**Kick-off: tracked remote-control mower tractor**

Growers and contractors with steep orchards need a machine that mows and carries implements while the operator stands clear. They buy through farm-machinery dealers, who also repair it. We plan 200 a year, each sold with a front flail mower. It is a middle-priced product: cost matters, but breakdowns on a hillside matter more.

Targets:
- Carry a front implement of up to 450 kg, centred about 700 mm ahead of the tracks.
- Climb 35 degrees and stay upright at 40 degrees of side tilt.
- Travel at about 6 km/h on level ground; mowing may be slower.
- Mean ground pressure under 30 kPa, on soft orchard soil.
- Cut at least 1,100 mm in one pass. The height of cut must adjust over at least 40 to 90 mm.
- Raise the mower at least 250 mm clear of the ground.
- Work hard for 2.5 hours before it needs more energy.
- With the mower lowered, stay within 3,700 mm long, 1,800 mm wide and 1,250 mm high, for trailers and low branches. Without the mower, stay within 1,400 mm wide.
- Weigh no more than 2,000 kg ready to work, with the mower.

Implements connect to its hydraulics through flat-face couplers to ISO 16028, size 12.5. Openings in guards must meet ISO 13857. A stop command, a lost radio link or a stop button on the machine must stop both travel and cutting. Expect dust, wet grass, mud, stones, stumps and pressure washing.

We have the usual farm-machinery works: machining, painting, welding, assembly, and plate, bar and tube work. Outside we can call on foundries, forges, moulders, platers, heat treaters, spring makers, electronics assemblers, and dealers in engines, hydraulics and transmission parts.

---

**What the hill asks for**

The worst climb is with the 450 kg implement, at about 1,950 kg in all. On 35 degrees the weight pulls back with 1,950 × 9.81 × sin 35° = 11.0 kN. Rolling resistance at a tenth of the normal load adds 1.6 kN. Each track must pull 6.3 kN. The cords run at a radius of 143 mm on the sprocket, so each sprocket needs about 900 N m.

The mower needs about 100 N m at 2,000 rpm, or 21 kW. After hydraulic losses that is some 26 kW at the engine, and a 37 kW diesel leaves about 11 kW for travel. Batteries would make a quieter machine, but 37 kW for 2.5 hours is 92 kWh. At 150 Wh/kg that is over 600 kg of cells, which the 2,000 kg limit can't bear.

A gearbox with steering clutches would be efficient, but it steers in steps and needs shafts to both tracks. I choose two closed hydraulic loops, one per track, which give smooth steering and reverse by radio. Each pump gives 22 cm³ × 2,600 rpm = 57 l/min. The final drive, an 18 cm³ motor with a 27:1 reducer, takes 53 l/min at 110 rpm. Ten teeth at 90 mm pitch then give 5.9 km/h. At 16 MPa the sprocket gets 1,100 N m after losses, and 2,000 N m at the 30 MPa relief.

**Tracks that stay on**

The ground run is 1,485 mm between the idler and the last roller. With two 250 mm tracks, 1,950 kg presses at 26 kPa. The gauge is 1,020 mm, so the carrier is 1,270 mm wide.

In reverse the driving tension passes round the front idler, which feels twice the track pull. The rated pull is 1,100 / 0.143 = 7.7 kN, so the recoil spring must hold more than 15.4 kN before it yields. Mine is 25 mm wire with eight working coils, at 374 N/mm. Squeezed by 46 mm it holds 17.2 kN, and after 45 mm of recoil 34 kN. The wire then sees 8 × 34,000 × 110 / (π × 25³) = 610 MPa, so the spring maker sets it solid once. An M20 bolt holds the preload, so nobody handles a loaded spring in the field. The idler's guide rises 6 degrees to the rear, which brings the spring above the rollers.

The frame plates are 12 mm S355, laser-cut, with open slots into which each roller slides with its axle. The sprocket runs 78 mm outside the inner plate and 220 mm outside the hull. At 34 kN of track load that is 7.5 kN m at the hull, which a 219 × 6 mm tube carries at about 36 MPa.

**Lifting at the nose**

The implement's centre is 1,240 mm ahead of the lift pivot, so it needs 450 × 9.81 × 1.24 = 5.5 kN m. Two cylinders of 50 mm bore push on a lever that stays between 189 and 195 mm over the whole travel. At 14 MPa they give 2 × 27.5 kN × 0.19 = 10 kN m, enough for the frame's own weight and a root as well. The arms are 20 mm S355 and about 165 mm deep at the cylinder's eye, where the implement bends them to about 22 MPa.

A parallel linkage would keep the mower level as it rises, but it doubles the pivots that wear. I fix the implement to the arms with two lower pins and an adjustable top link. It tilts back 21.5 degrees at full lift, which is harmless with the rotor stopped. So the controller opens the rotor's valve only while the lift floats, as it does for mowing, and shuts it at the command to raise. From full lift the mower sinks 26 degrees, which takes 3.7 s at 7 degrees a second, so the rotor waits until the lift has floated for 10 s. That wait with cold oil and the rotor's run-down time have to be tested. The mast is 300 mm high, lower than a tractor's, and pulls the top link with only 450 × 9.81 × 0.475 / 0.3 = 7 kN. The price is that tractor implements don't fit.

**The mower**

Ten stations, 124 mm apart, each carry two opposed hammers 130 mm wide, so neighbours overlap by 6 mm and the cut is 1,246 mm. The tips run at 0.205 × 209 = 43 m/s. Hammers swing, so a stump folds them back. At 4,000 a year they justify a forging die, in 42CrMo4 hardened to 42 HRC.

A motor on the rotor's end would be simplest. Its 160 mm length would stand beyond the end plate at stump height, and every blow would reach its spline. I put it on top and drive through a banded belt with three ribs, at 1:1. The pull is 100 / 0.08 = 1,250 N. The motor slides in slots for tension.

If a hammer of about 1.5 kg is lost, the imbalance is 1.5 × 0.165 × 209² = 11 kN. The rotor's ends run in self-aligning 2209 bearings, one fixed and one free to float by 2 mm. A lost end hammer puts nearly 10 kN on one, over its static rating of about 8 kN, so a 22209 roller bearing of the same size must replace each, with a seal at the pulley. The hubs are bored in line after welding, because weld shrinkage would tilt them. The rotor is lifted in from below through slots in the end plates.

A roller behind the rotor follows the ground while the lift floats. Four hole positions put the hammers 30 to 105 mm up, with the top link reset each time to keep the mower level.

**Plate, bar and bought parts**

At 200 a year, dies for the hull and covers wouldn't pay. Hull, frames, tanks, shell and hood are laser-cut plate and sheet, folded where a fold saves a weld. Rollers, pins and bearing housings are turned from bar. Skids and sprockets are 450 HB wear plate. Engine, pumps, final drives, cylinders, tracks and valves are bought, so dealers can replace them.

**Oil, fuel and stopping**

The fuel tank sits low in the hull and holds 474 × 315 × 223 mm = 33 litres. The oil tank is under the hood and the cowl behind it, with a hatch for its strainers. Drive hoses stay inside the hull. Three hoses run from the nose couplers to the mower, where a free loop lets the motor slide in its slots.

Two stop buttons and the receiver's stop contact are in series and drop two relays. These feed every valve and pump coil and the fuel solenoid. A stop therefore centres the pumps, closes the spring-applied track brakes and stops rotor and engine.

**Building and servicing it**

The hull is welded and painted, then gets its rollers, idlers and drives. Lift and fuel tank follow while the hull is open. Engine and pumps go in from above as one unit, then cooling, electrics, oil tank, hood and hoop. The tracks go on next, and the finished mower is pinned on last. The hood opens rearward, clear of the lift, and a grease gun reaches the track tensioner through a covered window.

**Check against the brief**

- Implement, 450 kg: met at both ends of the lift's travel, 10 against 5.5 kN m. Forward stability on a descent is to be tested.
- Climb, 35 degrees: drive torque met, 1,100 against 900 N m. Grip needs a friction of 0.7, and brake holding must be proved too; both to be tested.
- Side tilt, 40 degrees: the centre of mass must lie below 510 / tan 40° = 608 mm. I estimate about 350 mm; to be tested, together with the engine's lubrication. This tilt or the climb also uncovers part of a strainer: oil at the sight glass's level falls to 50 mm at the high wall, and the gauze reaches 100 mm. Both strainers must move to the tank's middle.
- Speed: met, 5.9 km/h.
- Ground pressure: 26 kPa at the estimated mass, to be confirmed by weighing.
- Cut: met, 1,246 mm wide and 30 to 105 mm high.
- Raised clearance: met, about 288 mm under the roller's brackets at their lowest setting.
- Running time: about 32 usable litres at 11 l/h gives 2.9 hours; to be tested. On a 40-degree side slope it's missed: the pickup can draw air below about 40% full, after 0.6 × 33 / 11 = 1.8 hours. Before release the tank needs a pickup that follows the fuel to the low side, which the model doesn't have. How a weighted hose can reach both lower corners without catching on the level sender has to be worked out, and tried in a tilted tank.
- Size: met before a front barrier is added, at 3,526 × 1,620 mm with the chain curtain, and 1,083 mm over the hoop. The hose loop stays under 1,165 mm, even at the highest cut. The carrier is 1,270 mm wide.
- Mass: estimated at 1,860 kg; to be weighed.
- Couplers: met, ISO 16028 size 12.5.
- Guards: met at fan and belt. The slots need 20 mm behind them, and the fan keeps at least 26 mm and the belt 23 mm. A single collar at the fan guard's centre would leave a gap of 15 mm, which needs 120 mm. Two collars stand 8 mm before and behind the guard and move together with the engine, so the narrower gap is never over 8 mm. That needs 20 mm, and the fan runs 22 mm behind it. The open ends of the motor's slots, up to 13.5 mm wide, would need 120 mm too, so two long washers under the motor's bolts cover them. The mower's openings don't comply yet: a hand parts the chains 370 mm from the hammers, where an arm needs 850 mm. The front and the gap above the roller need fixed barriers. One 850 mm ahead of the hammers would make the machine about 4.0 m long, over the limit, so how to close the front to arms but not to grass has to be worked out.
- Stop chain: to be tested.
- Dust, mud and washing: not shown. IP67 electronics aren't proof against jets, and the stop buttons have no rating. Both need covers, and a trial with a pressure washer.
- Cost: not costed.

One weak spot can't go out untested. The shell's front is open below 325 mm, where stones would fly out. A curtain of 48 chains, welded under the lip, hangs across it, though they press tall grass down. They are about 300 mm long. With a shell 250 mm shorter the lip would be only 125 mm from the hammers, and the chains would swing into them; here it is 370 mm away. Stones can still get past chains, so before release that needs a throw test and a keep-out distance.

The others stay open. The tracks are 12 mm wider than the cut on each side, and growers haven't yet said whether that matters. Mowing up the steepest slope drops to roughly 2 km/h, since the engine can't feed both jobs fully. At peak torque in reverse the idler will yield, so reverse drive must be limited to 17.2 / 2 × 0.143 = 1.2 kN m. The starter's lead has no fuse and relies on rubber-lined clips; it needs one by the battery.

design.py (build123d, millimetres) builds the pieces and their assembly, and ends with product, the parts list, where each made piece names the folder of its shop programs. Its other words: bodies: what moves as one, the first standing still; joins: how the copies of a body hold; joints: a tree, each at 0 in the pose drawn; stops: copies that meet at the end of a range; loops: pins that close a linkage; couples: gears, screws, belts and cables; rolls: how it runs on the floor; springs: their two ends; cables: drawn only; order: each copy with the way it comes from, and how far; show: about six seconds of the product at work; along: threaded on before the wire is fixed; yearly: how many are made in a year; spec: the ratings, loads, sizes and flows of such a product; drives: what moves each axis; tools: tool points with their payload. Part 1 of 6:

FILE: design.py
"""ZA-50: a radio-controlled, fully hydraulic tracked tool carrier with a front flail mower.

x points to the machine's left, y to the rear, z up; y = 0 is the front of the tracks.
A pair of numbers is (y, z) unless its comment says otherwise; a third number rounds that corner.
"""

import math

from build123d import *


# ---------------------------------------------------------------- standard parts
PITCHES = {3: 0.5, 4: 0.7, 5: 0.8, 6: 1, 8: 1.25, 10: 1.5, 12: 1.75, 16: 2, 20: 2.5}
CLEAR = {3: 3.4, 4: 4.5, 5: 5.5, 6: 6.6, 8: 9, 10: 11, 12: 13.5, 16: 17.5}
FLATS = {4: 7, 6: 10, 8: 13, 10: 16, 12: 18, 16: 24, 20: 30}
HEAD_H = {6: 4, 8: 5.3, 10: 6.4, 12: 7.5, 16: 10, 20: 12.5}
NUT_H = {4: 3.2, 6: 5.2, 10: 8.4, 12: 10.8, 16: 14.8, 20: 18}
LOCK_NUT_H = {4: 5, 6: 7, 10: 11.4, 12: 14.4, 16: 19.6, 20: 24}
ROUND_HEADS = {"ISO4762": {6: (10, 6), 8: (13, 8), 10: (16, 10)}, "ISO7380": {6: (10.5, 3.3), 8: (14, 4.4)}, "ISO7045": {3: (5.6, 2.4), 4: (8, 3.1)}}
SMALL_BEARING = (25, 62, 17)  # 6305: bore, outside, width
IDLER_BEARING = (35, 80, 21)  # 6307
BIG_BEARING = (45, 85, 23)  # 2209, self-aligning
WASHER, SMALL_WASHER = (13, 24, 2.5), (8.4, 16, 1.6)  # ISO 7089 M12 and M8
WIDE_WASHER = (13.5, 44, 4)  # ISO 7094 M12
RING_EDGE = 1
RING_GRIP, JOURNAL_GRIP, HUB_PLAY = 0.02, 0.01, 0.04  # a wheel's seats are N7, the rotor's journals k5, and a pulley's shaft is this much under its bore
NECK_D, NECK_HOLE = 22, 22.5  # M22 x 1.5 neck of panel fittings, IEC 60947
CLINCH_HOLE = 8.7  # for M6 self-clinching nuts
BEND_R = {1.5: 3, 2: 3, 3: 5, 4: 6, 6: 10, 8: 14}  # inside radius for each sheet thickness

# ---------------------------------------------------------------- tracks
TRACK_X, TRACK_W, LINKS = 510, 250, 46
CARCASS, CORD, BAR_H, GUIDE_H = 25, 12, 20, 24  # the cords lie CORD above the running face
PATH_Z = BAR_H + CARCASS
IDLER_D, IDLER_W, IDLER_GROOVE_D = 216, 122, 152
ROLLER_D, ROLLER_W, ROLLER_GROOVE_D = 120, 140, 66
GROOVE_W, ROLLER_BORE, IDLER_BORE, BEARING_SUNK = 68, 44, 60, 4
IDLER = (155, PATH_Z + IDLER_D / 2)
SPROCKET, SPROCKET_R, SPROCKET_T, TEETH = (1790, 280), 131, 20, 10
TOOTH_H, TOOTH_ROOT, TOOTH_TIP = 26, 40, 14
ROLLERS = [(415 + 245 * k, PATH_Z + ROLLER_D / 2) for k in range(6)]
TOP_ROLLER = (1150, SPROCKET[1] + SPROCKET_R - ROLLER_D / 2)
DRIVE_PILOT, DRIVE_PCD, DRIVE_BOLTS = 160, 186, 9  # both faces of the final drive, M10
AXLE_SHOULDER, IDLER_SHOULDER, AXLE_TAP, AXLE_FLATS = 33, 44, 30, 20
ROLLER_PLAY, SLOT_PLAY, SLOT_FLARE = 2, 0.3, 6  # a roller has this much room to either side of the outer plate, and goes into open slots

# ---------------------------------------------------------------- track frames and tensioners
FRAME_GAP, INNER_T, OUTER_T, FRAME_TOP_T = 156, 12, 12, 6
INNER_X, OUTER_X = TRACK_X - FRAME_GAP / 2 - INNER_T, TRACK_X + FRAME_GAP / 2
FRAME_NOSE, FRAME_LOW, FRAME_HIGH = 104, 72, 392  # the noses stay inside the idler's rim when it is right back
PLATE_FRONT = [(FRAME_NOSE, 226, 65), (FRAME_NOSE, FRAME_LOW, 75), (1680, FRAME_LOW, 30)]
INNER_PLATE = [*PLATE_FRONT, (1908, 204, 110), (1908, 398, 110), (1090, FRAME_HIGH, 40), (975, 285, 40), (500, 285, 100)]
OUTER_PLATE = [*PLATE_FRONT, (1720, 102), (1720, 368), (1100, FRAME_HIGH, 40), (990, 252, 40), (280, 252, 100)]
SPROCKET_ROOM = 165
BRIDGE_Y, BRIDGE_Z = (1230, 1570), 324  # it ties the plates behind the top roller
DRIVE_TUBE_D, DRIVE_TUBE_WALL = 219, 6  # it takes the final drive's moment into the hull
# The idler's guide rises to the rear, so that its spring lies above the rollers; places on it are from the idler's centre
GUIDE_RISE, RECOIL, YOKE_PLAY = 6, 45, 1.5
ROOF_FRONT, ROOF_SHOULDER, ROOF_LEG = 205, 32, 5  # the frame's top sheds mud to both sides; its legs end so far below the guide
YOKE_T, YOKE_H, YOKE_REACH, BACK_T, TENON_H = 8, 70, 122, 20, 30
SLIDER, SLIDER_T, SLIDER_PLAY, KEEPER_H, KEEPER_T = (172, 30), 15, 0.6, 60, 8
ADJUSTER, ADJUSTER_MOUTH, ADJUSTER_DEPTH = (40, 60), 330, 170  # grease cylinder: rod and barrel
ADJUSTER_FLANGE, VALVE_AT, VALVE_DIP = (124, 12), 525, 18  # its valve looks outward and down
SPRING_AT, SPRING_D, SPRING_WIRE, SPRING_COILS, SPRING_FITTED, SPRING_FREE = 575, 135, 25, 8, 335, 381  # 17.2 kN at rest and 34 kN at full recoil
SEAT_T, SEAT_SPIGOT, SEAT_RECESS, SEAT_BORE, SEAT_PCD = 20, (83, 30), (44, 14), 21, 100
ROD_L, ROD_THREAD, HEAD_POCKET = 380, 65, (20, 30.4)  # the M20 bolt that holds the spring to its preload
BULKHEAD_T, BULKHEAD_LOW, BULKHEAD_HOLE = 12, 75, 50
COVER_BOLTS, COVER_SIZE, COVER_T = [(610, 185), (775, 185)], (196, 84), 3
WINDOW = (115, 62)  # for the grease gun and a socket on the valve

# ---------------------------------------------------------------- hull
HULL_X, SIDE_T, FLOOR_T, HULL_TOP, FLOOR_Z, HULL_FRONT = 282, 8, 8, 430, 160, 70
HULL_SIDE = [(62, 430, 6), (62, 248, 20), (139, 152, 20), (2020, 152, 20), (2150, 282, 20), (2150, 430, 6),
             (640, 430, 30), (590, 472, 30), (480, 472, 30), (440, 430, 30)]
HULL_FLOOR = [(HULL_FRONT, HULL_TOP), (HULL_FRONT, 251), (143, FLOOR_Z), (2017, FLOOR_Z), (2142, 285), (2142, HULL_TOP)]
BOX, BOX_WALL, BOX_R, BOX_Z = 80, 5, 10, 225
CROSS_Y, OUTRIGGER_Y = (560, 1180), 1560
PIN_ACCESS = 50
BELLY_Y, BELLY_HOLE, BELLY_SIZE, BELLY_T = 1600, (280, 360), (360, 440), 4
BELLY_BOLTS = [(x, BELLY_Y + y) for x in (-162, 162) for y in (-200, 0, 200)]  # (x, y)
SHELF_T, SHELF_W, HOOP_SHELF_W, SHELF_OUT, SHELF_H, SHELF_Z, SHELF_HOLE = 8, 130, 150, 90, 70, 425, 53
DECK_T, DECK_R, DECK_Y, DECK_Z, DECK_FLANGE = 8, 10, (80, 492), 436, 58
DECK_BOLTS = [(140, 395), (400, 395)]
FIT = 0.25  # play of what drops in between the hull's sides

# ---------------------------------------------------------------- lift and coupler
PIVOT, ARM_X, ARM_T = (530, 410), 338, 20
LIFT_RANGE = (-4.5, 21.5)
ARM = [(-120, 280, 100), (44, 258, 36), (62, 346, 20), (300, 372, 200), (594, 346, 60), (594, 474, 60), (340, 480, 200), (60, 434, 200), (-150, 412, 60)]
ARM_NOSE = 38  # its radius about the lower pin
PIVOT_D, BUSH_D, BUSH_FLANGE, BOSS_D, SPIGOT_L = 40, 48, (60, 4), 70, 28
ARM_BOSS = (76, 32)  # it carries the bush
BUSH_GRIP, PIVOT_PLAY, GREASE_WAY = 0.07, 0.15, (5, 3)  # the grease goes along the pin and then across it
PIVOT_HEAD, CROSS_BOLT = (56, 8), 14  # the pin's head, and its bolt from the end of the boss
TIE_D, TIE_WALL = 60.3, 5
CYLINDER_BASE, CYLINDER_EYE, CYLINDER_PIN, FORK_W = (470, BOX_Z), (20, 300), 25, 51
LUG_T, PIN_PLAY = 10, 0.25
TUBE, TUBE_D, TUBE_WALL = (-120, 345), 88.9, 6
# The coupler is the maker's own, for its own implements: it is lower and narrower than a tractor's hitch, and only its pins and holes follow ISO 730 category 1
LOWER_PIN, LOWER_D = (-235, 330), 22
MAST_PIN, LINK_PIN, TOP_D, BALL_W = (-216, 630), (-794, 630), 19, 45
HITCH_OVER, HITCH_UNDER, PIN_POINT = 0.4, 0.1, (8, 12)  # holes are so much over the size and pins under it; a pin's point loses so much over its length
FORK_GAPS = (1.5, 13.5)  # outside and inside an arm, between the mower's ears
MAST_R = (60, 30)
LINK_PITCH, LINK_TURNS = 3, 10  # M24, right and left hand
PIN_HEAD, PIN_RIM, PIN_END = 6, 9, 14
CLIP_D, CLIP_HOLE, CLIP_AT = 6, 6.2, 3.6  # linch pins

# ---------------------------------------------------------------- mower
MOWER_X, END_T, SHELL_T = 687, 8, 4
END_X = MOWER_X + END_T
SHELL = [(-1287, 345), (-1287, 453), (-866, 570), (-630, 570), (-347, 447), (-283, 383), (-283, 270)]
SHELL_TOP = SHELL[2][1]
END_PLATE = [(-1293, 125, 165), (-1293, 456, 12), (-868, 576, 12), (-629, 576, 12), (-343, 452, 12), (-277, 386, 12), (-277, 200, 30), (-345, 125, 30)]
LIP, LIP_D = (-1283, 335), 20
CHAINS, CHAIN_SPACING, CHAIN_LINKS, CHAIN_LINK = 48, 28.5, 13, (24, 26, 8)  # link: pitch, width, wire; swung back, the chains stay clear of the hammers
RIB_X, RIB_T, RIB_ROOM = (-ARM_X, 0, ARM_X), 6, 250
ROTOR, ROTOR_D, ROTOR_WALL, ROTOR_X = (-710, 260), 139.7, 8, 665
STATIONS, STATION_PITCH, HAMMER_R = 10, 124, 100  # two opposed hammers at each station, each station a quarter turn on
HAMMER_L, HAMMER_EYE, HAMMER_W, BLADE_W, HAMMER_T, HAMMER_HOOK, HAMMER_DRAFT = 105, 40, 40, 130, 16, 30, 7
HAMMER_BOLT, HAMMER_SHANK = 90, 52  # ISO 4014 M16: the hammer turns on the plain shank
HAMMER_HOLE, HAMMER_GAP, ROTOR_LUG = 16.5, 42, (60, 23)  # lug: width at its foot, radius at its tip
DISC_D = ROTOR_D - 2 * ROTOR_WALL - 0.4
DISC_X, DISC_T, DISC_HUB, DISC_FACE = 620, 20, (75, 585), 642  # its hub's size and inner end, and the face that is cut after welding
STUB_D, STUB_FIT, STUB_GRIP, STUB_X = 55, 45, 0.06, 587  # the stubs are pressed into the hubs up to their shoulders
HOUSING_D, HOUSING_T, HOUSING_PILOT, HOUSING_NOSE, HOUSING_PCD = 192, 16, 110, 45, 166
FLOAT = 2  # of the pulley's bearing in its housing, each way
BEARING_IN, SEAL = 12, (STUB_D, 75, 10)  # the bearing stands this far inside the end plate's outer face; shaft seal
CAP_D, CAP_PCD, CAP_T, CAP_TAP, DOME_D, DOME_H, DOME_T = 120, 103, 6, 14, 84, 19, 4
ROTOR_SLOT, PLUG_BOLT = 60, (0, -80)  # the bolt of the plug that closes it, from the rotor's axis
MOTOR = (-560, 738)
BELT_LEAN = math.degrees(math.atan2(MOTOR[1] - ROTOR[1], MOTOR[0] - ROTOR[0]))
PULLEY_D, PULLEY_W, PULLEY_HUB, PULLEY_BORE, GROOVES, GROOVE_PITCH = 165.6, 50, (54, 28), 40, 3, 15  # ISO 4183 SPA, datum 160
VEE_TOP, VEE_DEPTH, VEE_ANGLE = 13, 14, 38
KEY, KEY_SEAT, KEY_TOP, KEY_X = (12, 8, 50), 5, 23.3, 752  # DIN 6885
END_WASHER = (54, 6)
LONG_WASHER = (164, 24, 3)  # under two of the motor's bolts; it covers the ends of their slots from a new belt to a worn one
ADAPTER_PCD, BELT_SLACK, BELT_TAKE_UP, ADAPTER_HOLE = 140, 20, 14, 58  # the motor slides so far in to change the belt, and so far out as it wears
JACK_AT, JACK_T, JACK_SIZE, JACK_OUT, JACK_HEAD = 106, 12, (30, 36), 14, 34  # belt tension screw
CASE_R, CASE_W, CASE_T = (135, 116), 111, 2
CASE_POSTS = [(170, 0), (376, 40)]  # from the rotor along the belt's centres, and to the rear of them
POST_D, POST_TAP = 20, 24
GUSSET_Y, GUSSET = -662, [(0, 0), (125, 0), (125, 14), (14, 125), (0, 125)]  # (x, z) from its corner
SKID, SKID_W, SKID_T, SKID_R = [(-1296, 325), (-1296, 110), (-450, 110), (-320, 185)], 110, 6, (174, 60)
SKID_BOLTS, SKID_EARS, EAR_TOP = [(-1155, 200), (-500, 200)], [(-1235, -875), (-532, -468)], 302
SKID_DROPS = (0, 65, 85)
SIDE_GUARD_T, SIDE_GUARD_TOP = 4, 230  # it drops with the skid, inside the end plate
STEP, STEPS = 25, 4  # height holes of the gauge roller
GAUGE_D, GAUGE_WALL, GAUGE_X = 127, 6, 630
GAUGE = (-385, GAUGE_D / 2)
GAUGE_DISC_T, GAUGE_DISC_IN, GAUGE_STUB = 12, 4, (35, 25)
FLANGE_BOLTS, FLANGE_HOLE, FLANGE_T = 99, 16, 14  # UCFL205 flange units
SET_SCREWS, SET_SCREW_Z, SET_SCREW_L = (30, 150), 31.5, 6  # two M6 in the collar of each
BRACKET, BRACKET_T = [(-456, 25, 15), (-256, 25, 15), (-256, 150, 15), (-320, 288, 12), (-450, 288, 12)], 10
BRACKET_X = MOWER_X - BRACKET_T
BRACKET_BOLTS = [(-425, 215), (-345, 215)]
SCRAPER_Y, SCRAPER_W, SCRAPER_T, SCRAPER_H, SCRAPER_R = -317, 50, 8, 88, 24
SCRAPER_BOLTS = [(-292, 105), (-292, 131)]
HITCH_EAR = [(-300, 272), (-283, 272), (-199, 296, 30), (-199, 372, 30), (-335, 482, 40), (-470, 514, 6), (-480, 490)]
FLARED_EAR = [*HITCH_EAR[:2], (-228, 290, 30), (-100, 290), (-100, 374), (-218, 374, 20), *HITCH_EAR[4:]]
FLARE_Y, FLARE_L, FLARE_ANGLE, FLARE_R = -195, 70, 25, 25  # the outer ears steer the arms in from 13 to either side
VEE_SEAT, VEE_SEAT_T = (8, 36, 50), 8  # its web, its depth and half its height; it takes an arm's nose from 15 above or below
LINK_EAR = [(-850, SHELL_TOP), (-826, 656, 24), (-764, 656, 24), (-700, SHELL_TOP)]
GUIDE, GUIDE_SIZE, GUIDE_ROD, GUIDE_R = (-190, -700), (110, 54), 8, 16  # (x, y) of the hose guide; its width and height

# ---------------------------------------------------------------- engine, pumps and tanks
CRANK = (1260, 450)  # the face of the flywheel housing, SAE 5
BELL_D, BELL_PILOT, BELL_PCD, BELL_BOLTS = 356, 314.3, 333.4, 8
PUMP_PLATE_T, PUMP_SPIGOT, PUMP_PILOT, PUMP_BOLTS = 16, 4, 101.6, 146  # SAE B
SPIGOT_PLAY = 0.1
PUMP_Y = CRANK[0] - PUMP_PLATE_T
FLYWHEEL_Y, COUPLING_PCD = 45, 200  # SAE 6.5
MOUNT_Y, MOUNT_X, MOUNT_H, FOOT_T = (1325, 1660), HULL_X - SHELF_HOLE, 45, 12
FAN_WHEELS = [(0, 0, 70), (205, 100, 35), (0, 265, 60)]  # (x, z, radius): crank, alternator, fan
FAN_BELT_Y, FAN_HUB_Y, FAN_HUB, FAN_TIP = 618, 699, (130, 38), 177  # the fan stays 30 behind its guard and 17 inside its ring; the mounts let the engine move by 4
THROTTLE, THROTTLE_BOLTS = (-157, 480, 203), 80  # on the injection pump's rear face, from the crank's origin
FUEL_TANK = dict(half=240, y=(165, 495), high=226, t=3, flange=36)
OIL_TANK = dict(half=225, y=(518, 1080), high=229, t=3, flange=37)
BASE_T, TANK_R, END_IN = 4, 10, 6
FUEL_Z = FLOOR_Z + FLOOR_T
FUEL_BOLTS = [(x, y) for x in (-260, 260) for y in (200, 430)]  # (x, y)
BEARER_Y, BEARER_W, BEARER_T, BEARER_R, BEARER_Z, BEARER_FOOT = (635, 1020), 60, 10, 12, 577, 345
BEARER_BOLTS, TANK_BOLT_X = (365, 402), 246
OIL_Z = BEARER_Z + BASE_T
OIL_TOP, FUEL_TOP = OIL_Z + OIL_TANK["high"], FUEL_Z + BASE_T + FUEL_TANK["high"]
OIL_FILLER, FUEL_FILLER, FILTER, SENDER = (75, 915), (-72, 360), (-120, 955), (110, 335)  # (x, y)
FILLER_D, FILLER_BORE, FILLER_L, FILLER_THREAD = 60, 50, 135, 18
FUEL_NECK_L, NECK_RING = 340, (124, 6)  # the fuel cap stands above the electrics
FILTER_HOLE, FILTER_RING, FILTER_PCD, FILTER_RING_T = 70, 124, 100, 15
TANK_BOSS = (44, 14)  # with an M22 x 1.5 thread
OIL_COCK, OIL_SENDER, FUEL_PLUG = (200, 910), (60, 1045), (0, 440)  # (x, y)
SIGHT_GLASS, HATCH = (150, 765), (-60, 695)  # (x, z) on the oil tank's front, under the hood
HATCH_HOLE, HATCH_D, HATCH_PCD, HATCH_RING_T, HATCH_T, GASKET_T, GASKET_SQUEEZED = 150, 200, 175, 12, 4, 2, 1.6
STRAINER, STRAINER_NECK, STRAINER_THREAD = (70, 110), 30, 10  # it is screwed into its stub through the hatch, M30 x 1.5
DIP_D, DIP_WALL, DIP_R, DIP_END = 12, 1.5, 36, (330, 182)  # the fuel is drawn from the middle of the tank, 10 above its floor
SUCTION, DRAIN = (32, 27, 42), (14, 9, 32)  # hose stubs: outside, bore, length
SUCTION_AT = [(182, 570), (-182, 570)]  # (x, y)
DRAIN_AT = [(190, 1060), (-190, 1060), (175, 972), (-70, 560)]  # (x, y): from both final drives, the pumps' case and the valve block
FUEL_PORTS = [(-70, 300), (-100, 335)]  # (x, z): feed and return
BAFFLE_Y, BAFFLE_WINDOW = 790, (160, 70)
VALVE_Y, VALVE_SIZE = 445, (400, 100, 100)
VALVE_BOLTS = [(x, VALVE_Y + y) for x in (-180, 180) for y in (-36, 36)]  # (x, y)
COUPLER_X, COUPLER_Y, COUPLER_Z, COUPLER_HOLE = 243, 150, (474, 515, 556), 25  # ISO 16028
COUPLER_BRACKET, COUPLER_T = (66, 66, 142), 6  # width, foot, height
COUPLER_BOLTS = [(x, 46) for x in (-14, 14)]  # (x, y) on its foot

# ---------------------------------------------------------------- hood, cowl, hoop and rear block
SKIN_T, SKIN_R, HOOD_Z = 2, 12, 585
HOOD_FRONT, HOOD_REAR = (100, 213, 772, 32), (695, 305, 893, 55)  # y, half width, top, shoulder
NOSE_Y, NOSE_LEAN, NOSE_SKIN = 50, 15, 3
LAMP = (126, 168)  # to each side, and up the nose
FRONT_SLOTS = [(92 + 6 * k, 620 + 31 * k, 56) for k in range(4)]  # y of the front end, z, length
REAR_SLOTS = [(600 - 12 * k, 655 + 25 * k, 42 + 12 * k) for k in range(6)]
SLOT_W, VENT_D, VENT_PITCH = 9, 10, 38
VENT_ROWS = [(390, 632, 3), (270, 668, 9), (290, 706, 7)]  # first hole, and how many
SHOULDER_SLOTS = (330, 62, 4, 40)  # first, pitch, how many, length
TOP_SLOT, NOSE_SLOT = (122, 143, 44), (182, 140, 6)  # on the top, to the left: x, y and length; in the nose: how far up, length and width
NOSE_FACET = [(135, 0), (55, 90)]  # the recess in the nose: half its width, and how far up
SILL_HALF, SILL_Z, SILL_TOP, SILL_Y = 150, 599, 690, 104  # the plate behind it, whose foot lies on the rests
HINGE, HINGE_X, HINGE_D, HINGE_T, HOOD_OPEN = (722, 876), 190, 10, 4, 75  # under the cowl, so that the hood opens away from the lift
SWAN_NECK, HINGE_EYE = (38, 60), 13  # from the hinge to the inside and the outside of the hood's lugs
LATCH, LATCH_REACH, LATCH_CRANK, LATCH_GAP, KEEPER_L = (668, 690), 40, 10, 0.1, 49
NOSE_HALF, NOSE_T, NOSE_Z, NOSE_RETURN, NOSE_LEDGE = 140, 4, (372, 595), (108, 442, 578), 120  # returns: their rear, foot and top; half the ledge
NOSE_BOLTS = [(x, z) for x in (-100, 100) for z in (388, 414)]  # (x, z)
REST, REST_H = (100, 92), 5  # (x, y) of the hood's rubber rests, which the latches squeeze by 1
STRUT_FOOT, STRUT_HEAD, STRUT_X, STRUT_EYE = (195, 605), (530, 838), 207.5, 24  # the hood's gas strut
COWL_Y = (698, 1020)
COWL_NOTCH = [(1030, 816), (862, 800, 20), (838, 700, 20), (925, 628, 12), (925, 575), (1030, 575)]
COWL_BOLTS = [(800, 770), (880, 615)]
HOOP_X, HOOP_Y, HOOP_Z, HOOP_D, HOOP_WALL, HOOP_R = 343, 734, 1053, 60, 4, 125
HOOP_FOOT, HOOP_FOOT_T = (74, 116), 10
HOOP_BOLTS = [(x, y) for x in (-21, 21) for y in (-40, 40)]  # (x, y) from the leg
CONSOLE_X, CONSOLE_Y, CONSOLE_H, CONSOLE_FOOT = (-205, 25), (768, 868), 140, 24
CONSOLE_BOLTS = [(x, y) for x in (CONSOLE_X[0] - 15, CONSOLE_X[1] + 15) for y in (790, 846)]  # (x, y)
LIGHT_BAR, CONSOLE_DISPLAY, CONSOLE_STOP = (-90, 975), (-128, 985), (-18, 985)  # (x, z)
ANTENNA, BEACON, RECEIVER, COWL_GROMMET = (-165, 818), (88, 790), (-130, 818), (-10, 812)  # (x, y)
RECEIVER_BOLTS, GROMMET_HOLE = 112, 44
DISPLAY_CUT, DISPLAY_BOLTS = (84, 50), 98
SILENCER, SILENCER_D, SILENCER_Y = (305, 700), 170, (1250, 1640)  # (x, z) of its axis
SHIELD, SHIELD_T, SHIELD_Y = [(300, 588), (352, 588), (417, 653), (417, 747), (352, 812), (215, 812)], 1.5, (1228, 1660)  # (x, z)
SHIELD_HOLE, SHIELD_PITCH = 11, 26
SHIELD_BOLTS = [(1322, 700), (1608, 700)]
SHIELD_WING = [(270, 812), (246, 788), (118, 788, 8), (118, 640, 8), (250, 588)]  # (x, z) where its front reaches inward
TOP_PLATE, TOP_PLATE_T, TOP_PLATE_Z = (85, 295, 1400, 1790), 8, 833  # x and y from and to
TOP_PLATE_BOLTS = [(135, 1425), (135, 1765)]  # (x, y)
CLEANER, CLEANER_BOLTS = (190, 1660), 178  # (x, y) of the air cleaner's foot
PANEL, PANEL_X, PANEL_T = [(1290, 925), (1400, 1025), (1455, 1025), (1455, 844), (1492, 844)], (110, 295), 3
PANEL_BOLTS = [(170, 1477), (275, 1477)]  # (x, y)
PANEL_DISPLAY, PANEL_KEY = (182, 72), (266, 50)  # x, and up the slope
RADIATOR, RADIATOR_BOLTS, RADIATOR_MOUNT = (2010, 450), [(2080, 560), (2080, 930)], (40, 20)  # it hangs on four rubber bobbins
FAN_RING, FAN_GUARD_T, FAN_GUARD_EYE, FAN_GUARD_PCD, FAN_LUG = (404, 81), 2, 100, 420, (22, 18)
FAN_SLOTS, FAN_SLOT_W, FAN_SPOKE = range(62, 193, 13), 8, 8  # the radii of the guard's slots; ISO 13857 asks 20 behind a slot of 8, and there are 32
GUARD_Y, GUARD_Z, GUARD_T = (2045, 2200), (275, 972), 4
GUARD_BOLTS, GUARD_GRIP = [(y, z) for y in (2068, 2110) for z in (300, 400)], (2092, 850, 90, 26)
GRILLE, GRILLE_SLOT = (3, 14, 30, 520), (160, 14)  # columns, rows, pitch, lowest row
REAR_STOP = (-200, 462)  # (x, z)

# ---------------------------------------------------------------- electrics
BATTERY_Y, BATTERY = 200, (315, 175, 190)  # EN 50342 L4
STRAP_W, STRAP_T, STRAP_R, STRAP_FOOT = 30, 3, 5, 32
PAD_L, PAD_T, PAD_SQUEEZED = 160, 8, 5.5  # foam pads under the strap and inside the tray's legs take up the battery's tolerance
STRAP_HALF, STRAP_H = BATTERY[1] / 2 + STRAP_T + 0.5, BATTERY[2] + PAD_SQUEEZED + STRAP_T
STRAP_BOLTS = [(0, BATTERY_Y + s * 110) for s in (-1, 1)]  # (x, y)
TRAY_HALF, TRAY_T, TRAY_Z, TRAY_Y, TRAY_FOOT = 166, 3, 668, (116, 296), 34
TRAY_BOLTS = [(x, y) for x in (-186, 186) for y in (140, 272)]  # (x, y)
CONTROLLER, ENCLOSURE, ENCLOSURE_WALL = (36, 204), (236, 136, 48), 4  # (x, y) of its middle
ENCLOSURE_BOLTS = [(x, y) for x in (-104, 104) for y in (-78, 78)]
LID_BOLTS = [(x, y) for x in (-111, 111) for y in (-61, 61)]
BOARD, BOARD_R, BOARD_T, BOARD_HOLE, BOARD_Y, BOARD_Z = (206, 84), 3, 1.6, 3.2, -16, 12
BOARD_BOLTS = [(x, y) for x in (-98, 0, 98) for y in (-37, 18)]
GLAND_X, GLAND_Z = [-84 + 24 * k for k in range(8)], 24
SOCKET_PEGS = [(0, 35.4), (0, 37.4), (5.35, 37.4), (2.35, 37.4), (0, 37.4), (3.85, 37.4), (6.85, 37.4), (0, 37.4)]  # Mini-Fit and Micro-Fit: half their spread, and y
FUSE_BOX, FUSE_BOLTS = (-120, 200), 128  # (x, y)
CLIP_H, CLIP_FOOT, CLIP_T, CLIP_BORES, STUD_L, STUD_FLANGE = 12, 16, 2, (10, 5), 14, (13, 2)  # rubber-lined clips on studs hold the cables this far off the oil tank
LOOM_X, KEY_WIRE_X, OIL_WIRE_X, STOP_WIRE_X, STARTER_Z = 135, 168, 116, -22, 645
LOOM_CLIPS = [(LOOM_X, y) for y in (640, 1040)]  # (x, y)
WIRE_CLIPS = [(x, y, way) for x, way in ((KEY_WIRE_X, 1), (OIL_WIRE_X, -1)) for y in (600, 975)] + [(STOP_WIRE_X, 1020, 1)]  # (x, y), and the way that its foot points
SIDE_CLIPS = [(y, STARTER_Z) for y in (560, 800, 1040)]
DECK_EARTH, HULL_EARTH = (50, 335), (1215, 395)  # (x, y) on the deck, (y, z) on the hull's side
ISOLATOR, ISOLATOR_BOLTS = (236, 600), 56

# ---------------------------------------------------------------- screws and nuts, zinc plated, class 8.8
# What has no lock nut is set with threadlocker, which is not drawn
FASTENERS = {
    "Belly bolt": "ISO4017 M8x12", "Deck bolt": "ISO4017 M8x16", "Sprocket screw": "ISO4762 M10x40", "Drive screw": "ISO4762 M10x30",
    "Axle bolt": "ISO4017 M12x30", "Idler bolt": "ISO4017 M12x45", "Slider bolt": "ISO4017 M10x45", "Cover bolt": "ISO4017 M8x12",
    "Yoke bolt": "ISO4017 M16x45", "Seat bolt": "ISO4017 M10x30", "Stop nut": "ISO10511 M20",
    "Pivot bolt": "ISO4017 M10x90", "Pivot nut": "ISO10511 M10", "Jack screw": "ISO4017 M12x55", "Jack nut": "ISO4035 M12",
    "Skid bolt": "ISO4017 M12x40", "Skid nut": "ISO10511 M12", "Hammer nut": "ISO10511 M16",
    "Housing bolt": "ISO4017 M12x40", "Housing nut": "ISO10511 M12", "Plug bolt": "ISO4017 M8x25", "Bearing screw": "ISO4762 M6x16", "End bolt": "ISO4017 M12x25",
    "Adapter bolt": "ISO4017 M12x25", "Motor screw": "ISO4762 M10x25", "Post bolt": "ISO4017 M10x25", "Case bolt": "ISO4017 M10x16",
    "Flange bolt": "ISO4017 M12x45", "Flange nut": "ISO10511 M12", "Bracket bolt": "ISO4017 M12x35", "Bracket nut": "ISO10511 M12",
    "Scraper bolt": "ISO4017 M10x20", "Mount nut": "ISO10511 M12", "Coupling screw": "ISO4762 M8x25", "Plate bolt": "ISO4017 M10x35",
    "Pump bolt": "ISO4017 M12x35", "Silencer bolt": "ISO4017 M10x30", "Shield bolt": "ISO4017 M8x12", "Top plate bolt": "ISO4017 M10x25",
    "Cleaner bolt": "ISO4017 M8x16", "Panel bolt": "ISO4017 M8x12", "Radiator bolt": "ISO4017 M8x12", "Guard bolt": "ISO4017 M12x30", "Guard nut": "ISO10511 M12",
    "Fuel tank bolt": "ISO4017 M8x12", "Oil tank bolt": "ISO4017 M10x16", "Filter screw": "ISO4762 M8x20", "Bearer bolt": "ISO4017 M10x20",
    "Valve screw": "ISO4762 M8x110", "Coupler bolt": "ISO4017 M8x16", "Nose bolt": "ISO4017 M8x12", "Cowl screw": "ISO7380 M8x16",
    "Hoop bolt": "ISO4017 M12x35", "Hoop nut": "ISO10511 M12", "Console screw": "ISO7380 M6x10", "Receiver screw": "ISO7380 M6x12", "Display screw": "ISO7045 M4x16", "Display nut": "ISO10511 M4",
    "Strap bolt": "ISO4017 M8x12", "Tray bolt": "ISO4017 M8x12", "Lid screw": "ISO7045 M4x12", "Board screw": "ISO7045 M3x8",
    "Tray screw": "ISO7380 M6x12", "Earth bolt": "ISO4017 M8x12", "Fan guard bolt": "ISO4017 M6x12",
    "Throttle screw": "ISO4762 M6x20", "Hatch bolt": "ISO4017 M8x16", "Clip nut": "ISO10511 M6",
}


# ================================================================ sketches, features and places
X, Y, Z = Vector(1, 0, 0), Vector(0, 1, 0), Vector(0, 0, 1)
SIDES = (1, -1)  # left, right


def outline(points, radius=0):
    """A polygon whose corners are rounded by their third number, or else by radius."""
    with BuildSketch() as shape:
        Polygon(*[p[:2] for p in points], align=None)
        for p in points:
            if r := p[2] if len(p) > 2 else radius:
                fillet(shape.vertices().sort_by_distance((p[0], p[1], 0))[0], r)
    return shape.sketch


def bent(path, t, radii=None):
    """The section of a bent sheet, which lies to the left of the path; radii are the inside radii."""
    points = [Vector(*p) for p in path]
    ways = [(b - a).normalized() for a, b in zip(points, points[1:])]
    radii = [0, *(radii or [BEND_R[t]] * (len(path) - 2)), 0]
    near, far = [], []
    for p, a, b, r in zip(points, ways[:1] + ways, ways + ways[-1:], radii):
        q = p + Z.cross(a + b) * (t / (1 + a.dot(b)))
        left = a.cross(b).Z > 0
        near.append((p.X, p.Y, r and r + t * left))
        far.append((q.X, q.Y, r and r + t * (not left)))
    return outline(near + far[::-1])


def lap(wheels, grow=0):
    """The closed path of a belt round wheels (u, v, radius) that are listed anticlockwise."""
    pairs = list(zip(wheels, wheels[1:] + wheels[:1]))
    leave = [math.atan2(b[1] - a[1], b[0] - a[0]) - math.acos((a[2] - b[2]) / math.dist(a[:2], b[:2])) for a, b in pairs]
    rim = lambda w, angle: (w[0] + (w[2] + grow) * math.cos(angle), w[1] + (w[2] + grow) * math.sin(angle))
    with BuildLine() as path:
        for k, (a, b) in enumerate(pairs):
            wrap = (leave[k] - leave[k - 1]) % math.tau
            ThreePointArc(rim(a, leave[k - 1]), rim(a, leave[k] - wrap / 2), rim(a, leave[k]))
            Line(rim(a, leave[k]), rim(b, leave[k]))
    return path.wire()


def ring(pcd, count, start=0, centre=(0, 0)):
    """Points evenly spaced on a pitch circle."""
    return [polar(centre, pcd / 2, start + 360 * k / count) for k in range(count)]


def polar(point, distance, angle):
    return point[0] + distance * math.cos(math.radians(angle)), point[1] + distance * math.sin(math.radians(angle))


def on_guide(along, up=0):
    """A point of the idler's guide."""
    return polar(polar(IDLER, along, GUIDE_RISE), up, GUIDE_RISE + 90)


def holes(points, d):
    """Round holes in the open sketch."""
    with Locations(*[tuple(p[:2]) for p in points]):
        Circle(d / 2, mode=Mode.SUBTRACT)


def pierce(plane, points, d, depth=20):
    """Round holes through a wall of the open part, at points of the plane."""
    with Locations(*[plane.location * Pos(*p[:2]) for p in points]):
        Cylinder(d / 2, 2 * depth, mode=Mode.SUBTRACT)


def rod(a, b, d, mode=Mode.ADD):
    """A cylinder from point to point."""
    way = Vector(b) - Vector(a)
    add(Solid.make_cylinder(d / 2, way.length, Plane(a, z_dir=way)), mode=mode)


def block(xs, ys, zs, r=0, along=Axis.Z, mode=Mode.ADD):
    """A box between pairs of coordinates, rounded on the edges along one axis."""
    box = Solid.make_box(*(abs(b - a) for a, b in (xs, ys, zs)), Plane((min(xs), min(ys), min(zs))))
    add(box.fillet(r, box.edges().filter_by(along)) if r else box, mode=mode)


def nipple(tip, way, d, length):
    """A hose or cable fitting whose free end lies at tip and points along way."""
    root = Vector(tip) - Vector(way) * length
    rod(root, tip, d)
    with Locations(at(root + Vector(way) * length * 0.55, way)):
        add(Solid.extrude(Face(Wire.make_polygon(ring(d * 1.45, 6))), Z * length * 0.3))


def turned(profile):
    """A solid of revolution about z; the profile is (diameter, z), and a third number chamfers that corner."""
    with BuildPart() as part:
        with BuildSketch(Plane.XZ) as half:
            Polygon(*[(p[0] / 2, p[1]) for p in profile], align=None)
            for p in profile:
                if len(p) > 2:
                    chamfer(half.vertices().sort_by_distance((p[0] / 2, p[1], 0))[0], p[2])
        revolve(axis=Axis.Z)
    return part.part


def sleeve(bore, outside, length):
    with BuildPart() as part:
        with BuildSketch():
            Circle(outside / 2)
            if bore:
                Circle(bore / 2, mode=Mode.SUBTRACT)
        extrude(amount=length)
    return part.part


def spline(d, teeth, play=0):
    """The section of an SAE spline"""
    return outline([polar((0, 0), d / 2 + play - 1.6 * (k % 4 > 1), 90 * k / teeth) for k in range(4 * teeth)])


def at(point, way, across=None):
    """The place of a piece whose z points along way."""
    way = Vector(way).normalized()
    return Plane(point, x_dir=across or (Y if abs(way.X) > 0.7 else X - way * way.X), z_dir=way).location


def both(x, t):
    """The left and right places of a plate that is t thick and starts x from the middle."""
    return [Pos(x, 0, 0), Pos(-x - t, 0, 0)]


def sideways(x, points, way=1):
    """Places at x on the left and then on the right, facing outward (or inward)."""
    return [at((s * x, *p[:2]), X * s * way) for s in SIDES for p in points]


def upright(z, points, way=1):
    return [at((*p[:2], z), Z * way) for p in points]


def facing(y, points, way):
    """Places at points (x, z) of a wall at y."""
    return [at((x, y, z), Y * way) for x, z in points]


def wall(y):
    """The plane at y, with x and z as its axes; its normal points forward."""
    return Plane.XZ.offset(-y)


# ================================================================ standard parts
def make_bolt(d, length):
    with BuildPart() as part:
        with BuildSketch():
            RegularPolygon(FLATS[d] / 2, 6, major_radius=False)
        extrude(amount=HEAD_H[d])
        rod((0, 0, 0), (0, 0, -length), d)
    return part.part


def make_screw(d, length, head, high, dome=False):
    """A socket cap screw, or with dome a button or pan head screw."""
    with BuildPart() as part:
        add(turned([(0, -length), (d, -length), (d, 0), (head, 0), (head, high, high * (0.6 if dome else 0.1)), (0, high)]))
        with BuildSketch(Plane.XY.offset(high)):
            RegularPolygon(d * (0.3 if dome else 0.4), 6, major_radius=False)
        extrude(amount=-high * 0.55, mode=Mode.SUBTRACT)
    return part.part


def make_nut(d, flats=None, high=None, lock=False):
    flats, high = flats or FLATS[d], high or NUT_H[d]
    with BuildPart() as part:
        with BuildSketch():
            RegularPolygon(flats / 2, 6, major_radius=False)
        extrude(amount=high)
        if lock:
            rod((0, 0, high), (0, 0, LOCK_NUT_H[d]), flats * 0.9)
        Cylinder(d / 2, 60, mode=Mode.SUBTRACT)
    return part.part


def make_fastener(name):
    standard, size = FASTENERS[name].split()
    d, *length = map(int, size[1:].split("x"))
    if not length:
        return make_nut(d, high=d / 2 if standard == "ISO4035" else None, lock=standard == "ISO10511")
    if standard == "ISO4017":
        return make_bolt(d, *length)
    return make_screw(d, *length, *ROUND_HEADS[standard][d], dome=standard != "ISO4762")


def raceway(size, gap=0):
    bore, outside, width = size
    land, crest = (bore + share * (outside - bore) + gap for share in (0.32, 0.7))
    return [(land, 0), (land, width / 4), (crest, width / 4 + 2), (crest, width * 3 / 4 - 2), (land, width * 3 / 4), (land, width)]


def make_inner_ring(size):
    bore, _, width = size
    return turned([(bore, 0, RING_EDGE), *raceway(size), (bore, width, RING_EDGE)])


def make_outer_ring(size):
    _, outside, width = size
    return turned([(outside, width, RING_EDGE), (outside, 0, RING_EDGE), *raceway(size, 0.8)])


def make_linch_pin(size):
    """Its origin is the middle of the pin that it locks; its ring is sprung down over that pin's end."""
    r = size / 2
    with BuildPart() as part:
        rod((0, 0, -r - 11), (0, 0, r + 2), CLIP_D)
        block((-3, 8), (-5, 5), (r, r + 10), 2, Axis.Y)
        with Locations(at((4.8, 0, 2.6), X)):
            Torus(r + 4.2, 1.6)
    return part.part


# ================================================================ tracks and their wheels
DRIVE_RING = ring(DRIVE_PCD, DRIVE_BOLTS, -90)


def make_track():
    """Staggered tread bars outside; inside, two guide horns on each steel core and a window between the cores."""
    wheels = [(*SPROCKET, SPROCKET_R), (*TOP_ROLLER, ROLLER_D / 2), (*IDLER, IDLER_D / 2), (*ROLLERS[-1], ROLLER_D / 2)]
    cords = lap(wheels, CORD)
    first = cords.param_at_point((SPROCKET[0] + SPROCKET_R + CORD, SPROCKET[1], 0))

    def along(shift):
        spots = [(first + (k + shift) / LINKS) % 1 for k in range(LINKS)]
        return [Location(cords @ u, math.degrees(math.atan2((cords % u).Y, (cords % u).X)) + 180 * (not cords_left)) for u in spots]

    cords_left = (cords % first).Y > 0
    top, inside = CORD - CARCASS, CORD
    with BuildPart() as part:
        with BuildSketch(Plane.YZ):
            add(Face(lap(wheels, CARCASS)))
            add(Face(lap(wheels)), mode=Mode.SUBTRACT)
        extrude(amount=TRACK_W / 2, both=True)
        for s in SIDES:
            with BuildSketch(Plane.YZ.offset(s * 16)):
                with Locations(*along(0.5 + s / 4)):
                    Polygon((-22, top + 5), (-13, top - BAR_H), (13, top - BAR_H), (22, top + 5), align=None)
            extrude(amount=s * (TRACK_W / 2 - 16))
            with BuildSketch(Plane.YZ.offset(s * 15)):
                with Locations(*along(0.5)):
                    Polygon((-20, inside - 6), (20, inside - 6), (8, inside + GUIDE_H), (-8, inside + GUIDE_H), align=None)
            extrude(amount=s * 16)
        with BuildSketch(Plane.YZ):
            with Locations(*along(0)):
                Rectangle(TOOTH_ROOT + 6, 44)
        extrude(amount=SPROCKET_T / 2 + 3, both=True, mode=Mode.SUBTRACT)
    return part.part


def make_sprocket():
    with BuildPart() as part:
        with BuildSketch() as wheel:
            Circle(SPROCKET_R)
            with PolarLocations(SPROCKET_R, TEETH):
                add(outline([(-4, -TOOTH_ROOT / 2), (TOOTH_H, -TOOTH_TIP / 2, 4), (TOOTH_H, TOOTH_TIP / 2, 4), (-4, TOOTH_ROOT / 2)]))
            fillet([v for v in wheel.vertices() if Vector(v).length < SPROCKET_R + 0.1], 8)
            holes([(0, 0)], DRIVE_PILOT)
            holes(DRIVE_RING, CLEAR[10])
        extrude(amount=SPROCKET_T)
    return part.part


HUB_FACE = (FRAME_GAP - SPROCKET_T) / 2
DRIVE_PORTS = {"A": (-36, 10), "B": (36, 10), "drain": (0, 46), "brake": (0, -40), "pickup": (0, -12)}  # from the sprocket's axis
PORT_X = INNER_X + INNER_T - 125


def make_drive_case():
    """The final drive's fixed part: piston motor, disc brake and spindle; z = 0 is the frame's face."""
    with BuildPart() as part:
        add(turned([(0, -100), (140, -100, 8), (140, -INNER_T), (DRIVE_PILOT - 0.4, -INNER_T, 1), (DRIVE_PILOT - 0.4, 0), (206, 0), (206, 22, 2),
                    (176, 22), (176, 46), (100, 46), (100, 150), (0, 150)]))
        for name, (u, v) in DRIVE_PORTS.items():
            nipple((u, v, -125), -Z, 22 if len(name) == 1 else 13, 26)
        pierce(Plane.XY, DRIVE_RING, 10, 22)
    return part.part


def make_drive_hub():
    """The final drive's ring gear, with the sprocket's flange, the end cover and its oil plugs."""
    with BuildPart() as part:
        add(turned([(100.2, 46.1), (206, 46.1, 2), (206, HUB_FACE), (DRIVE_PILOT - 0.1, HUB_FACE), (DRIVE_PILOT - 0.1, 180, 4), (140, 180), (140, 184, 2),
                    (0, 184), (0, 150.1), (100.2, 150.1)]))
        pierce(Plane.XY.offset(57), DRIVE_RING, 10, 11)
        pierce(Plane.XY.offset(184), ring(90, 2, 60) + [(0, 0)], 16, 4)
    return part.part


ROLLER_SEAT, IDLER_SEAT = (width / 2 - BEARING_SUNK - bearing[2] for width, bearing in ((ROLLER_W, SMALL_BEARING), (IDLER_W, IDLER_BEARING)))  # from a wheel's middle
CAP_H = FRAME_GAP / 2 - ROLLER_W / 2 + BEARING_SUNK
AXLE_TIP = FRAME_GAP / 2 + INNER_T - 1
CHEEK_X = FRAME_GAP / 2 - YOKE_PLAY - YOKE_T  # the cheeks' inner faces, from the track's middle
IDLER_CAP_H = CHEEK_X - IDLER_W / 2 + BEARING_SUNK
YOKE_TIP = CHEEK_X + YOKE_T - 0.5


def make_wheel(d, width, groove, bore, bearing):
    """Two treads, a groove between them for the track's horns, and a bearing seat in each end."""
    seat, half = bearing[1] - RING_GRIP, width / 2
    floor = half - BEARING_SUNK - bearing[2]
    end = [(bore, floor), (seat, floor), (seat, half, 1), (d, half, 3), (d, GROOVE_W / 2), (groove, GROOVE_W / 2)]
    return turned(end + [(p[0], -p[1], *p[2:]) for p in reversed(end)])


def make_roller():
    return make_wheel(ROLLER_D, ROLLER_W, ROLLER_GROOVE_D, ROLLER_BORE, SMALL_BEARING)


def make_idler():
    return make_wheel(IDLER_D, IDLER_W, IDLER_GROOVE_D, IDLER_BORE, IDLER_BEARING)


def make_axle(journal, d, shoulder, tip):
    end = [(0, tip - AXLE_TAP), (12, tip - AXLE_TAP), (12, tip), (journal, tip, 1), (journal, shoulder), (d, shoulder)]
    return turned(end + [(p[0], -p[1], *p[2:]) for p in reversed(end)])


def make_roller_axle():
    """Two flats on its inner end keep it from turning in the frame's slot."""
    with BuildPart() as part:
        add(make_axle(SMALL_BEARING[0], AXLE_SHOULDER, ROLLER_SEAT, AXLE_TIP))
        for s in SIDES:
            block((s * AXLE_FLATS / 2, s * AXLE_FLATS), (-AXLE_FLATS, AXLE_FLATS), (FRAME_GAP / 2 - ROLLER_PLAY, AXLE_TIP), mode=Mode.SUBTRACT)
    return part.part


def make_idler_axle():
    return make_axle(IDLER_BEARING[0], IDLER_SHOULDER, IDLER_SEAT, YOKE_TIP)


def dust_cap(bearing, shoulder, high, neck=0):
    """It clamps the inner ring, and its rim closes the mouth of the wheel to a narrow gap."""
    bore, rim = bearing[0] + 0.1, bearing[1] - 1
    beyond = [(shoulder, high), (shoulder, high + neck, 0.5)] if neck else []
    return turned([(bore, 0), (shoulder, 0), (shoulder, 1.5), (rim, 1.5), (rim, high, 1), *beyond, (bore, high + neck, 0.5)])


def make_dust_cap():
    """It is clamped to the inner plate, which locates the roller."""
    return dust_cap(SMALL_BEARING, AXLE_SHOULDER, CAP_H)


def make_necked_cap():
    """Its neck rests in the outer plate's slot, where it is free to slide along the axle."""
    return dust_cap(SMALL_BEARING, AXLE_SHOULDER, CAP_H - ROLLER_PLAY, OUTER_T + 2 * ROLLER_PLAY)


def make_idler_cap():
    return dust_cap(IDLER_BEARING, IDLER_SHOULDER, IDLER_CAP_H)


# ================================================================ track frames and tensioners
YOKE_BOLTS = [(0, 0), (YOKE_REACH + BACK_T / 2, 0)]  # into the idler's axle and into the yoke's back
SLIDER_MIDDLE = YOKE_BOLTS[1][0] / 2
ADJUSTER_END = SPRING_AT - SEAT_T
BULKHEAD_AT = SPRING_AT + SPRING_FITTED + SEAT_T
SEAT_BOLTS = ring(SEAT_PCD, 2, 90)
COVER_MIDDLE = ((COVER_BOLTS[0][0] + COVER_BOLTS[1][0]) / 2, COVER_BOLTS[0][1])


def frame_slots(d, width):
    """Open slots, with a flared mouth, for the rollers' ends and for the idler's slider."""
    half, deep = (width + SLOT_PLAY) / 2, ROLLERS[0][1] - FRAME_LOW
    side = [(half, -math.sqrt((d + SLOT_PLAY) ** 2 / 4 - half ** 2)), (half, deep - 2 * SLOT_FLARE), (half + SLOT_FLARE, deep), (half + SLOT_FLARE, 2 * deep)]
    with BuildSketch(mode=Mode.PRIVATE) as slot:
        Circle((d + SLOT_PLAY) / 2)
        Rectangle(2 * half, 2 * d, mode=Mode.INTERSECT)
        Polygon(*side, *[(-u, v) for u, v in reversed(side)], align=None)
    with Locations(*[Location(p, 180) for p in ROLLERS], Location(TOP_ROLLER, 0)):
        add(slot.sketch, mode=Mode.SUBTRACT)
    with Locations(Location(on_guide(SLIDER_MIDDLE + SLIDER[0] / 2 + RECOIL), GUIDE_RISE)):
        RectangleRounded(2 * SLIDER[0], SLIDER[1] + SLIDER_PLAY, 3, align=(Align.MAX, Align.CENTER), mode=Mode.SUBTRACT)


def make_inner_plate():
    with BuildPart() as part:
        with BuildSketch(Plane.YZ):
            add(outline(INNER_PLATE))
            frame_slots(SMALL_BEARING[0], AXLE_FLATS)
            holes([SPROCKET], DRIVE_PILOT)
            holes(ring(DRIVE_PCD, DRIVE_BOLTS, -90, SPROCKET), CLEAR[10])
        extrude(amount=INNER_T)
    return part.part


def make_outer_plate():
    with BuildPart() as part:
        with BuildSketch(Plane.YZ):
            add(outline(OUTER_PLATE))
            holes([SPROCKET], 2 * SPROCKET_ROOM)
            frame_slots(AXLE_SHOULDER, AXLE_SHOULDER)
            with Locations(COVER_MIDDLE):
                RectangleRounded(*WINDOW, 12, mode=Mode.SUBTRACT)
            holes(COVER_BOLTS, 8)
        extrude(amount=OUTER_T)
    return part.part


def roof(low):
    """The outside of the frame's top, across the guide."""
    left = [(FRAME_GAP / 2, -low), (FRAME_GAP / 2, ROOF_SHOULDER), (ROOF_SHOULDER, FRAME_GAP / 2)]
    return left + [(-x, z) for x, z in reversed(left)]


def make_frame_top():
    """Its origin is the idler's centre, and y runs along the guide; so for the bulkhead and the yoke."""
    with BuildPart() as part:
        extrude(wall(BULKHEAD_AT) * bent(roof(ROOF_LEG), FRAME_TOP_T), BULKHEAD_AT - ROOF_FRONT)
    return part.part


def make_bulkhead():
    """The recoil spring bears on it."""
    corners = roof(BULKHEAD_LOW)
    with BuildPart() as part:
        with BuildSketch(wall(BULKHEAD_AT)):
            add(outline([corners[0], *[(*p, BEND_R[FRAME_TOP_T] + FRAME_TOP_T) for p in corners[1:-1]], corners[-1]]))
            holes([(0, 0)], BULKHEAD_HOLE)
            holes(SEAT_BOLTS, CLEAR[10])
        extrude(amount=-BULKHEAD_T)
    return part.part


def make_frame_bridge():
    with BuildPart() as part:
        block((-FRAME_GAP / 2, FRAME_GAP / 2), BRIDGE_Y, (BRIDGE_Z, BRIDGE_Z + FRAME_TOP_T))
    return part.part


def make_tensioner_cover():
    with BuildPart() as part:
        with BuildSketch(Plane.YZ):
            with Locations(COVER_MIDDLE):
                RectangleRounded(*COVER_SIZE, 12)
            holes(COVER_BOLTS, CLEAR[8])
        extrude(amount=COVER_T)
    return part.part

def make_yoke_cheek():
    """It goes on from the side, over the end of the axle and the tenon of the yoke's back."""
    half, rear = YOKE_H / 2, YOKE_REACH + BACK_T + 12
    with BuildPart() as part:
        with BuildSketch(Plane.YZ):
            add(outline([(-half, -half, 25), (rear, -half, 12), (rear, half, 12), (-half, half, 25)]))
            holes(YOKE_BOLTS[:1], IDLER_BEARING[0] + SLOT_PLAY)
            with Locations(YOKE_BOLTS[1]):
                Rectangle(BACK_T + SLOT_PLAY, TENON_H + SLOT_PLAY, mode=Mode.SUBTRACT)
        extrude(amount=YOKE_T / 2, both=True)
    return part.part


def make_yoke_back():
    with BuildPart() as part:
        with BuildSketch(wall(YOKE_REACH)):
            Rectangle(2 * CHEEK_X, YOKE_H)
            Rectangle(2 * YOKE_TIP, TENON_H)
            holes([(0, 0)], CLEAR[16])
        extrude(amount=-BACK_T)
        for s in SIDES:
            pierce(Plane.YZ.offset(s * YOKE_TIP), YOKE_BOLTS[1:], 10, AXLE_TAP)
    return part.part


def guide_plate(high, t):
    with BuildPart() as part:
        with BuildSketch(Plane.YZ):
            with Locations((SLIDER_MIDDLE, 0)):
                RectangleRounded(SLIDER[0], high, 4)
            for p, d in zip(YOKE_BOLTS, (12, 10)):
                holes([p], CLEAR[d])
        extrude(amount=t / 2, both=True)
    return part.part


def make_slider():
    return guide_plate(SLIDER[1], SLIDER_T)


def make_slider_keeper():
    """It laps the slot from outside, so that both plates of the frame share a side load."""
    return guide_plate(KEEPER_H, KEEPER_T)


def make_adjuster_barrel():
    """z runs along the guide from the idler's centre; the grease valve lies along x."""
    (bore, d), (flange, t), floor = ADJUSTER, ADJUSTER_FLANGE, ADJUSTER_MOUTH + ADJUSTER_DEPTH
    with BuildPart() as part:
        add(turned([(bore + 0.1, ADJUSTER_MOUTH), (d, ADJUSTER_MOUTH, 2), (d, ADJUSTER_END - t), (flange, ADJUSTER_END - t, 1), (flange, ADJUSTER_END, 1),
                    (0, ADJUSTER_END), (0, floor), (bore + 0.1, floor)]))
        nipple((d - 6, 0, VALVE_AT), X, 15, d / 2)
        rod((d / 2, 0, VALVE_AT), (d + 4, 0, VALVE_AT), 6.5)
        pierce(Plane.XY.offset(ADJUSTER_END), SEAT_BOLTS, CLEAR[10], t)
    return part.part


def make_adjuster_rod():
    """Grease drives it out to tension the track; with the grease let out, the idler goes right back."""
    front, rear = YOKE_REACH + BACK_T, ADJUSTER_MOUTH + ADJUSTER_DEPTH - RECOIL
    return turned([(0, front + AXLE_TAP), (16, front + AXLE_TAP), (16, front), (ADJUSTER[0], front, 1), (ADJUSTER[0], rear, 1), (0, rear)])


def seat(recess):
    """Its spigot centres the spring; z = 0 is under the spring."""
    spigot, long = SEAT_SPIGOT
    with BuildPart() as part:
        add(turned([(SEAT_BORE, -SEAT_T), (SPRING_D, -SEAT_T, 1), (SPRING_D, 0, 1), (spigot, 0), (spigot, long, 4), (SEAT_BORE, long)]))
        extrude(Plane.XY.offset(-SEAT_T) * recess, SEAT_RECESS[1], mode=Mode.SUBTRACT)
        pierce(Plane.XY, SEAT_BOLTS, 10, SEAT_T)
    return part.part


def make_front_seat():
    """Its pocket keeps the head of the tension rod from turning."""
    return seat(SlotCenterToCenter(*HEAD_POCKET))


def make_spring_seat():
    """The rear one; its recess takes the stop nut and a socket."""
    return seat(Circle(SEAT_RECESS[0] / 2))


def make_recoil_spring():
    return sleeve(SPRING_D - 2 * SPRING_WIRE, SPRING_D, SPRING_FITTED)


def make_tension_rod():
    return make_bolt(20, ROD_L)
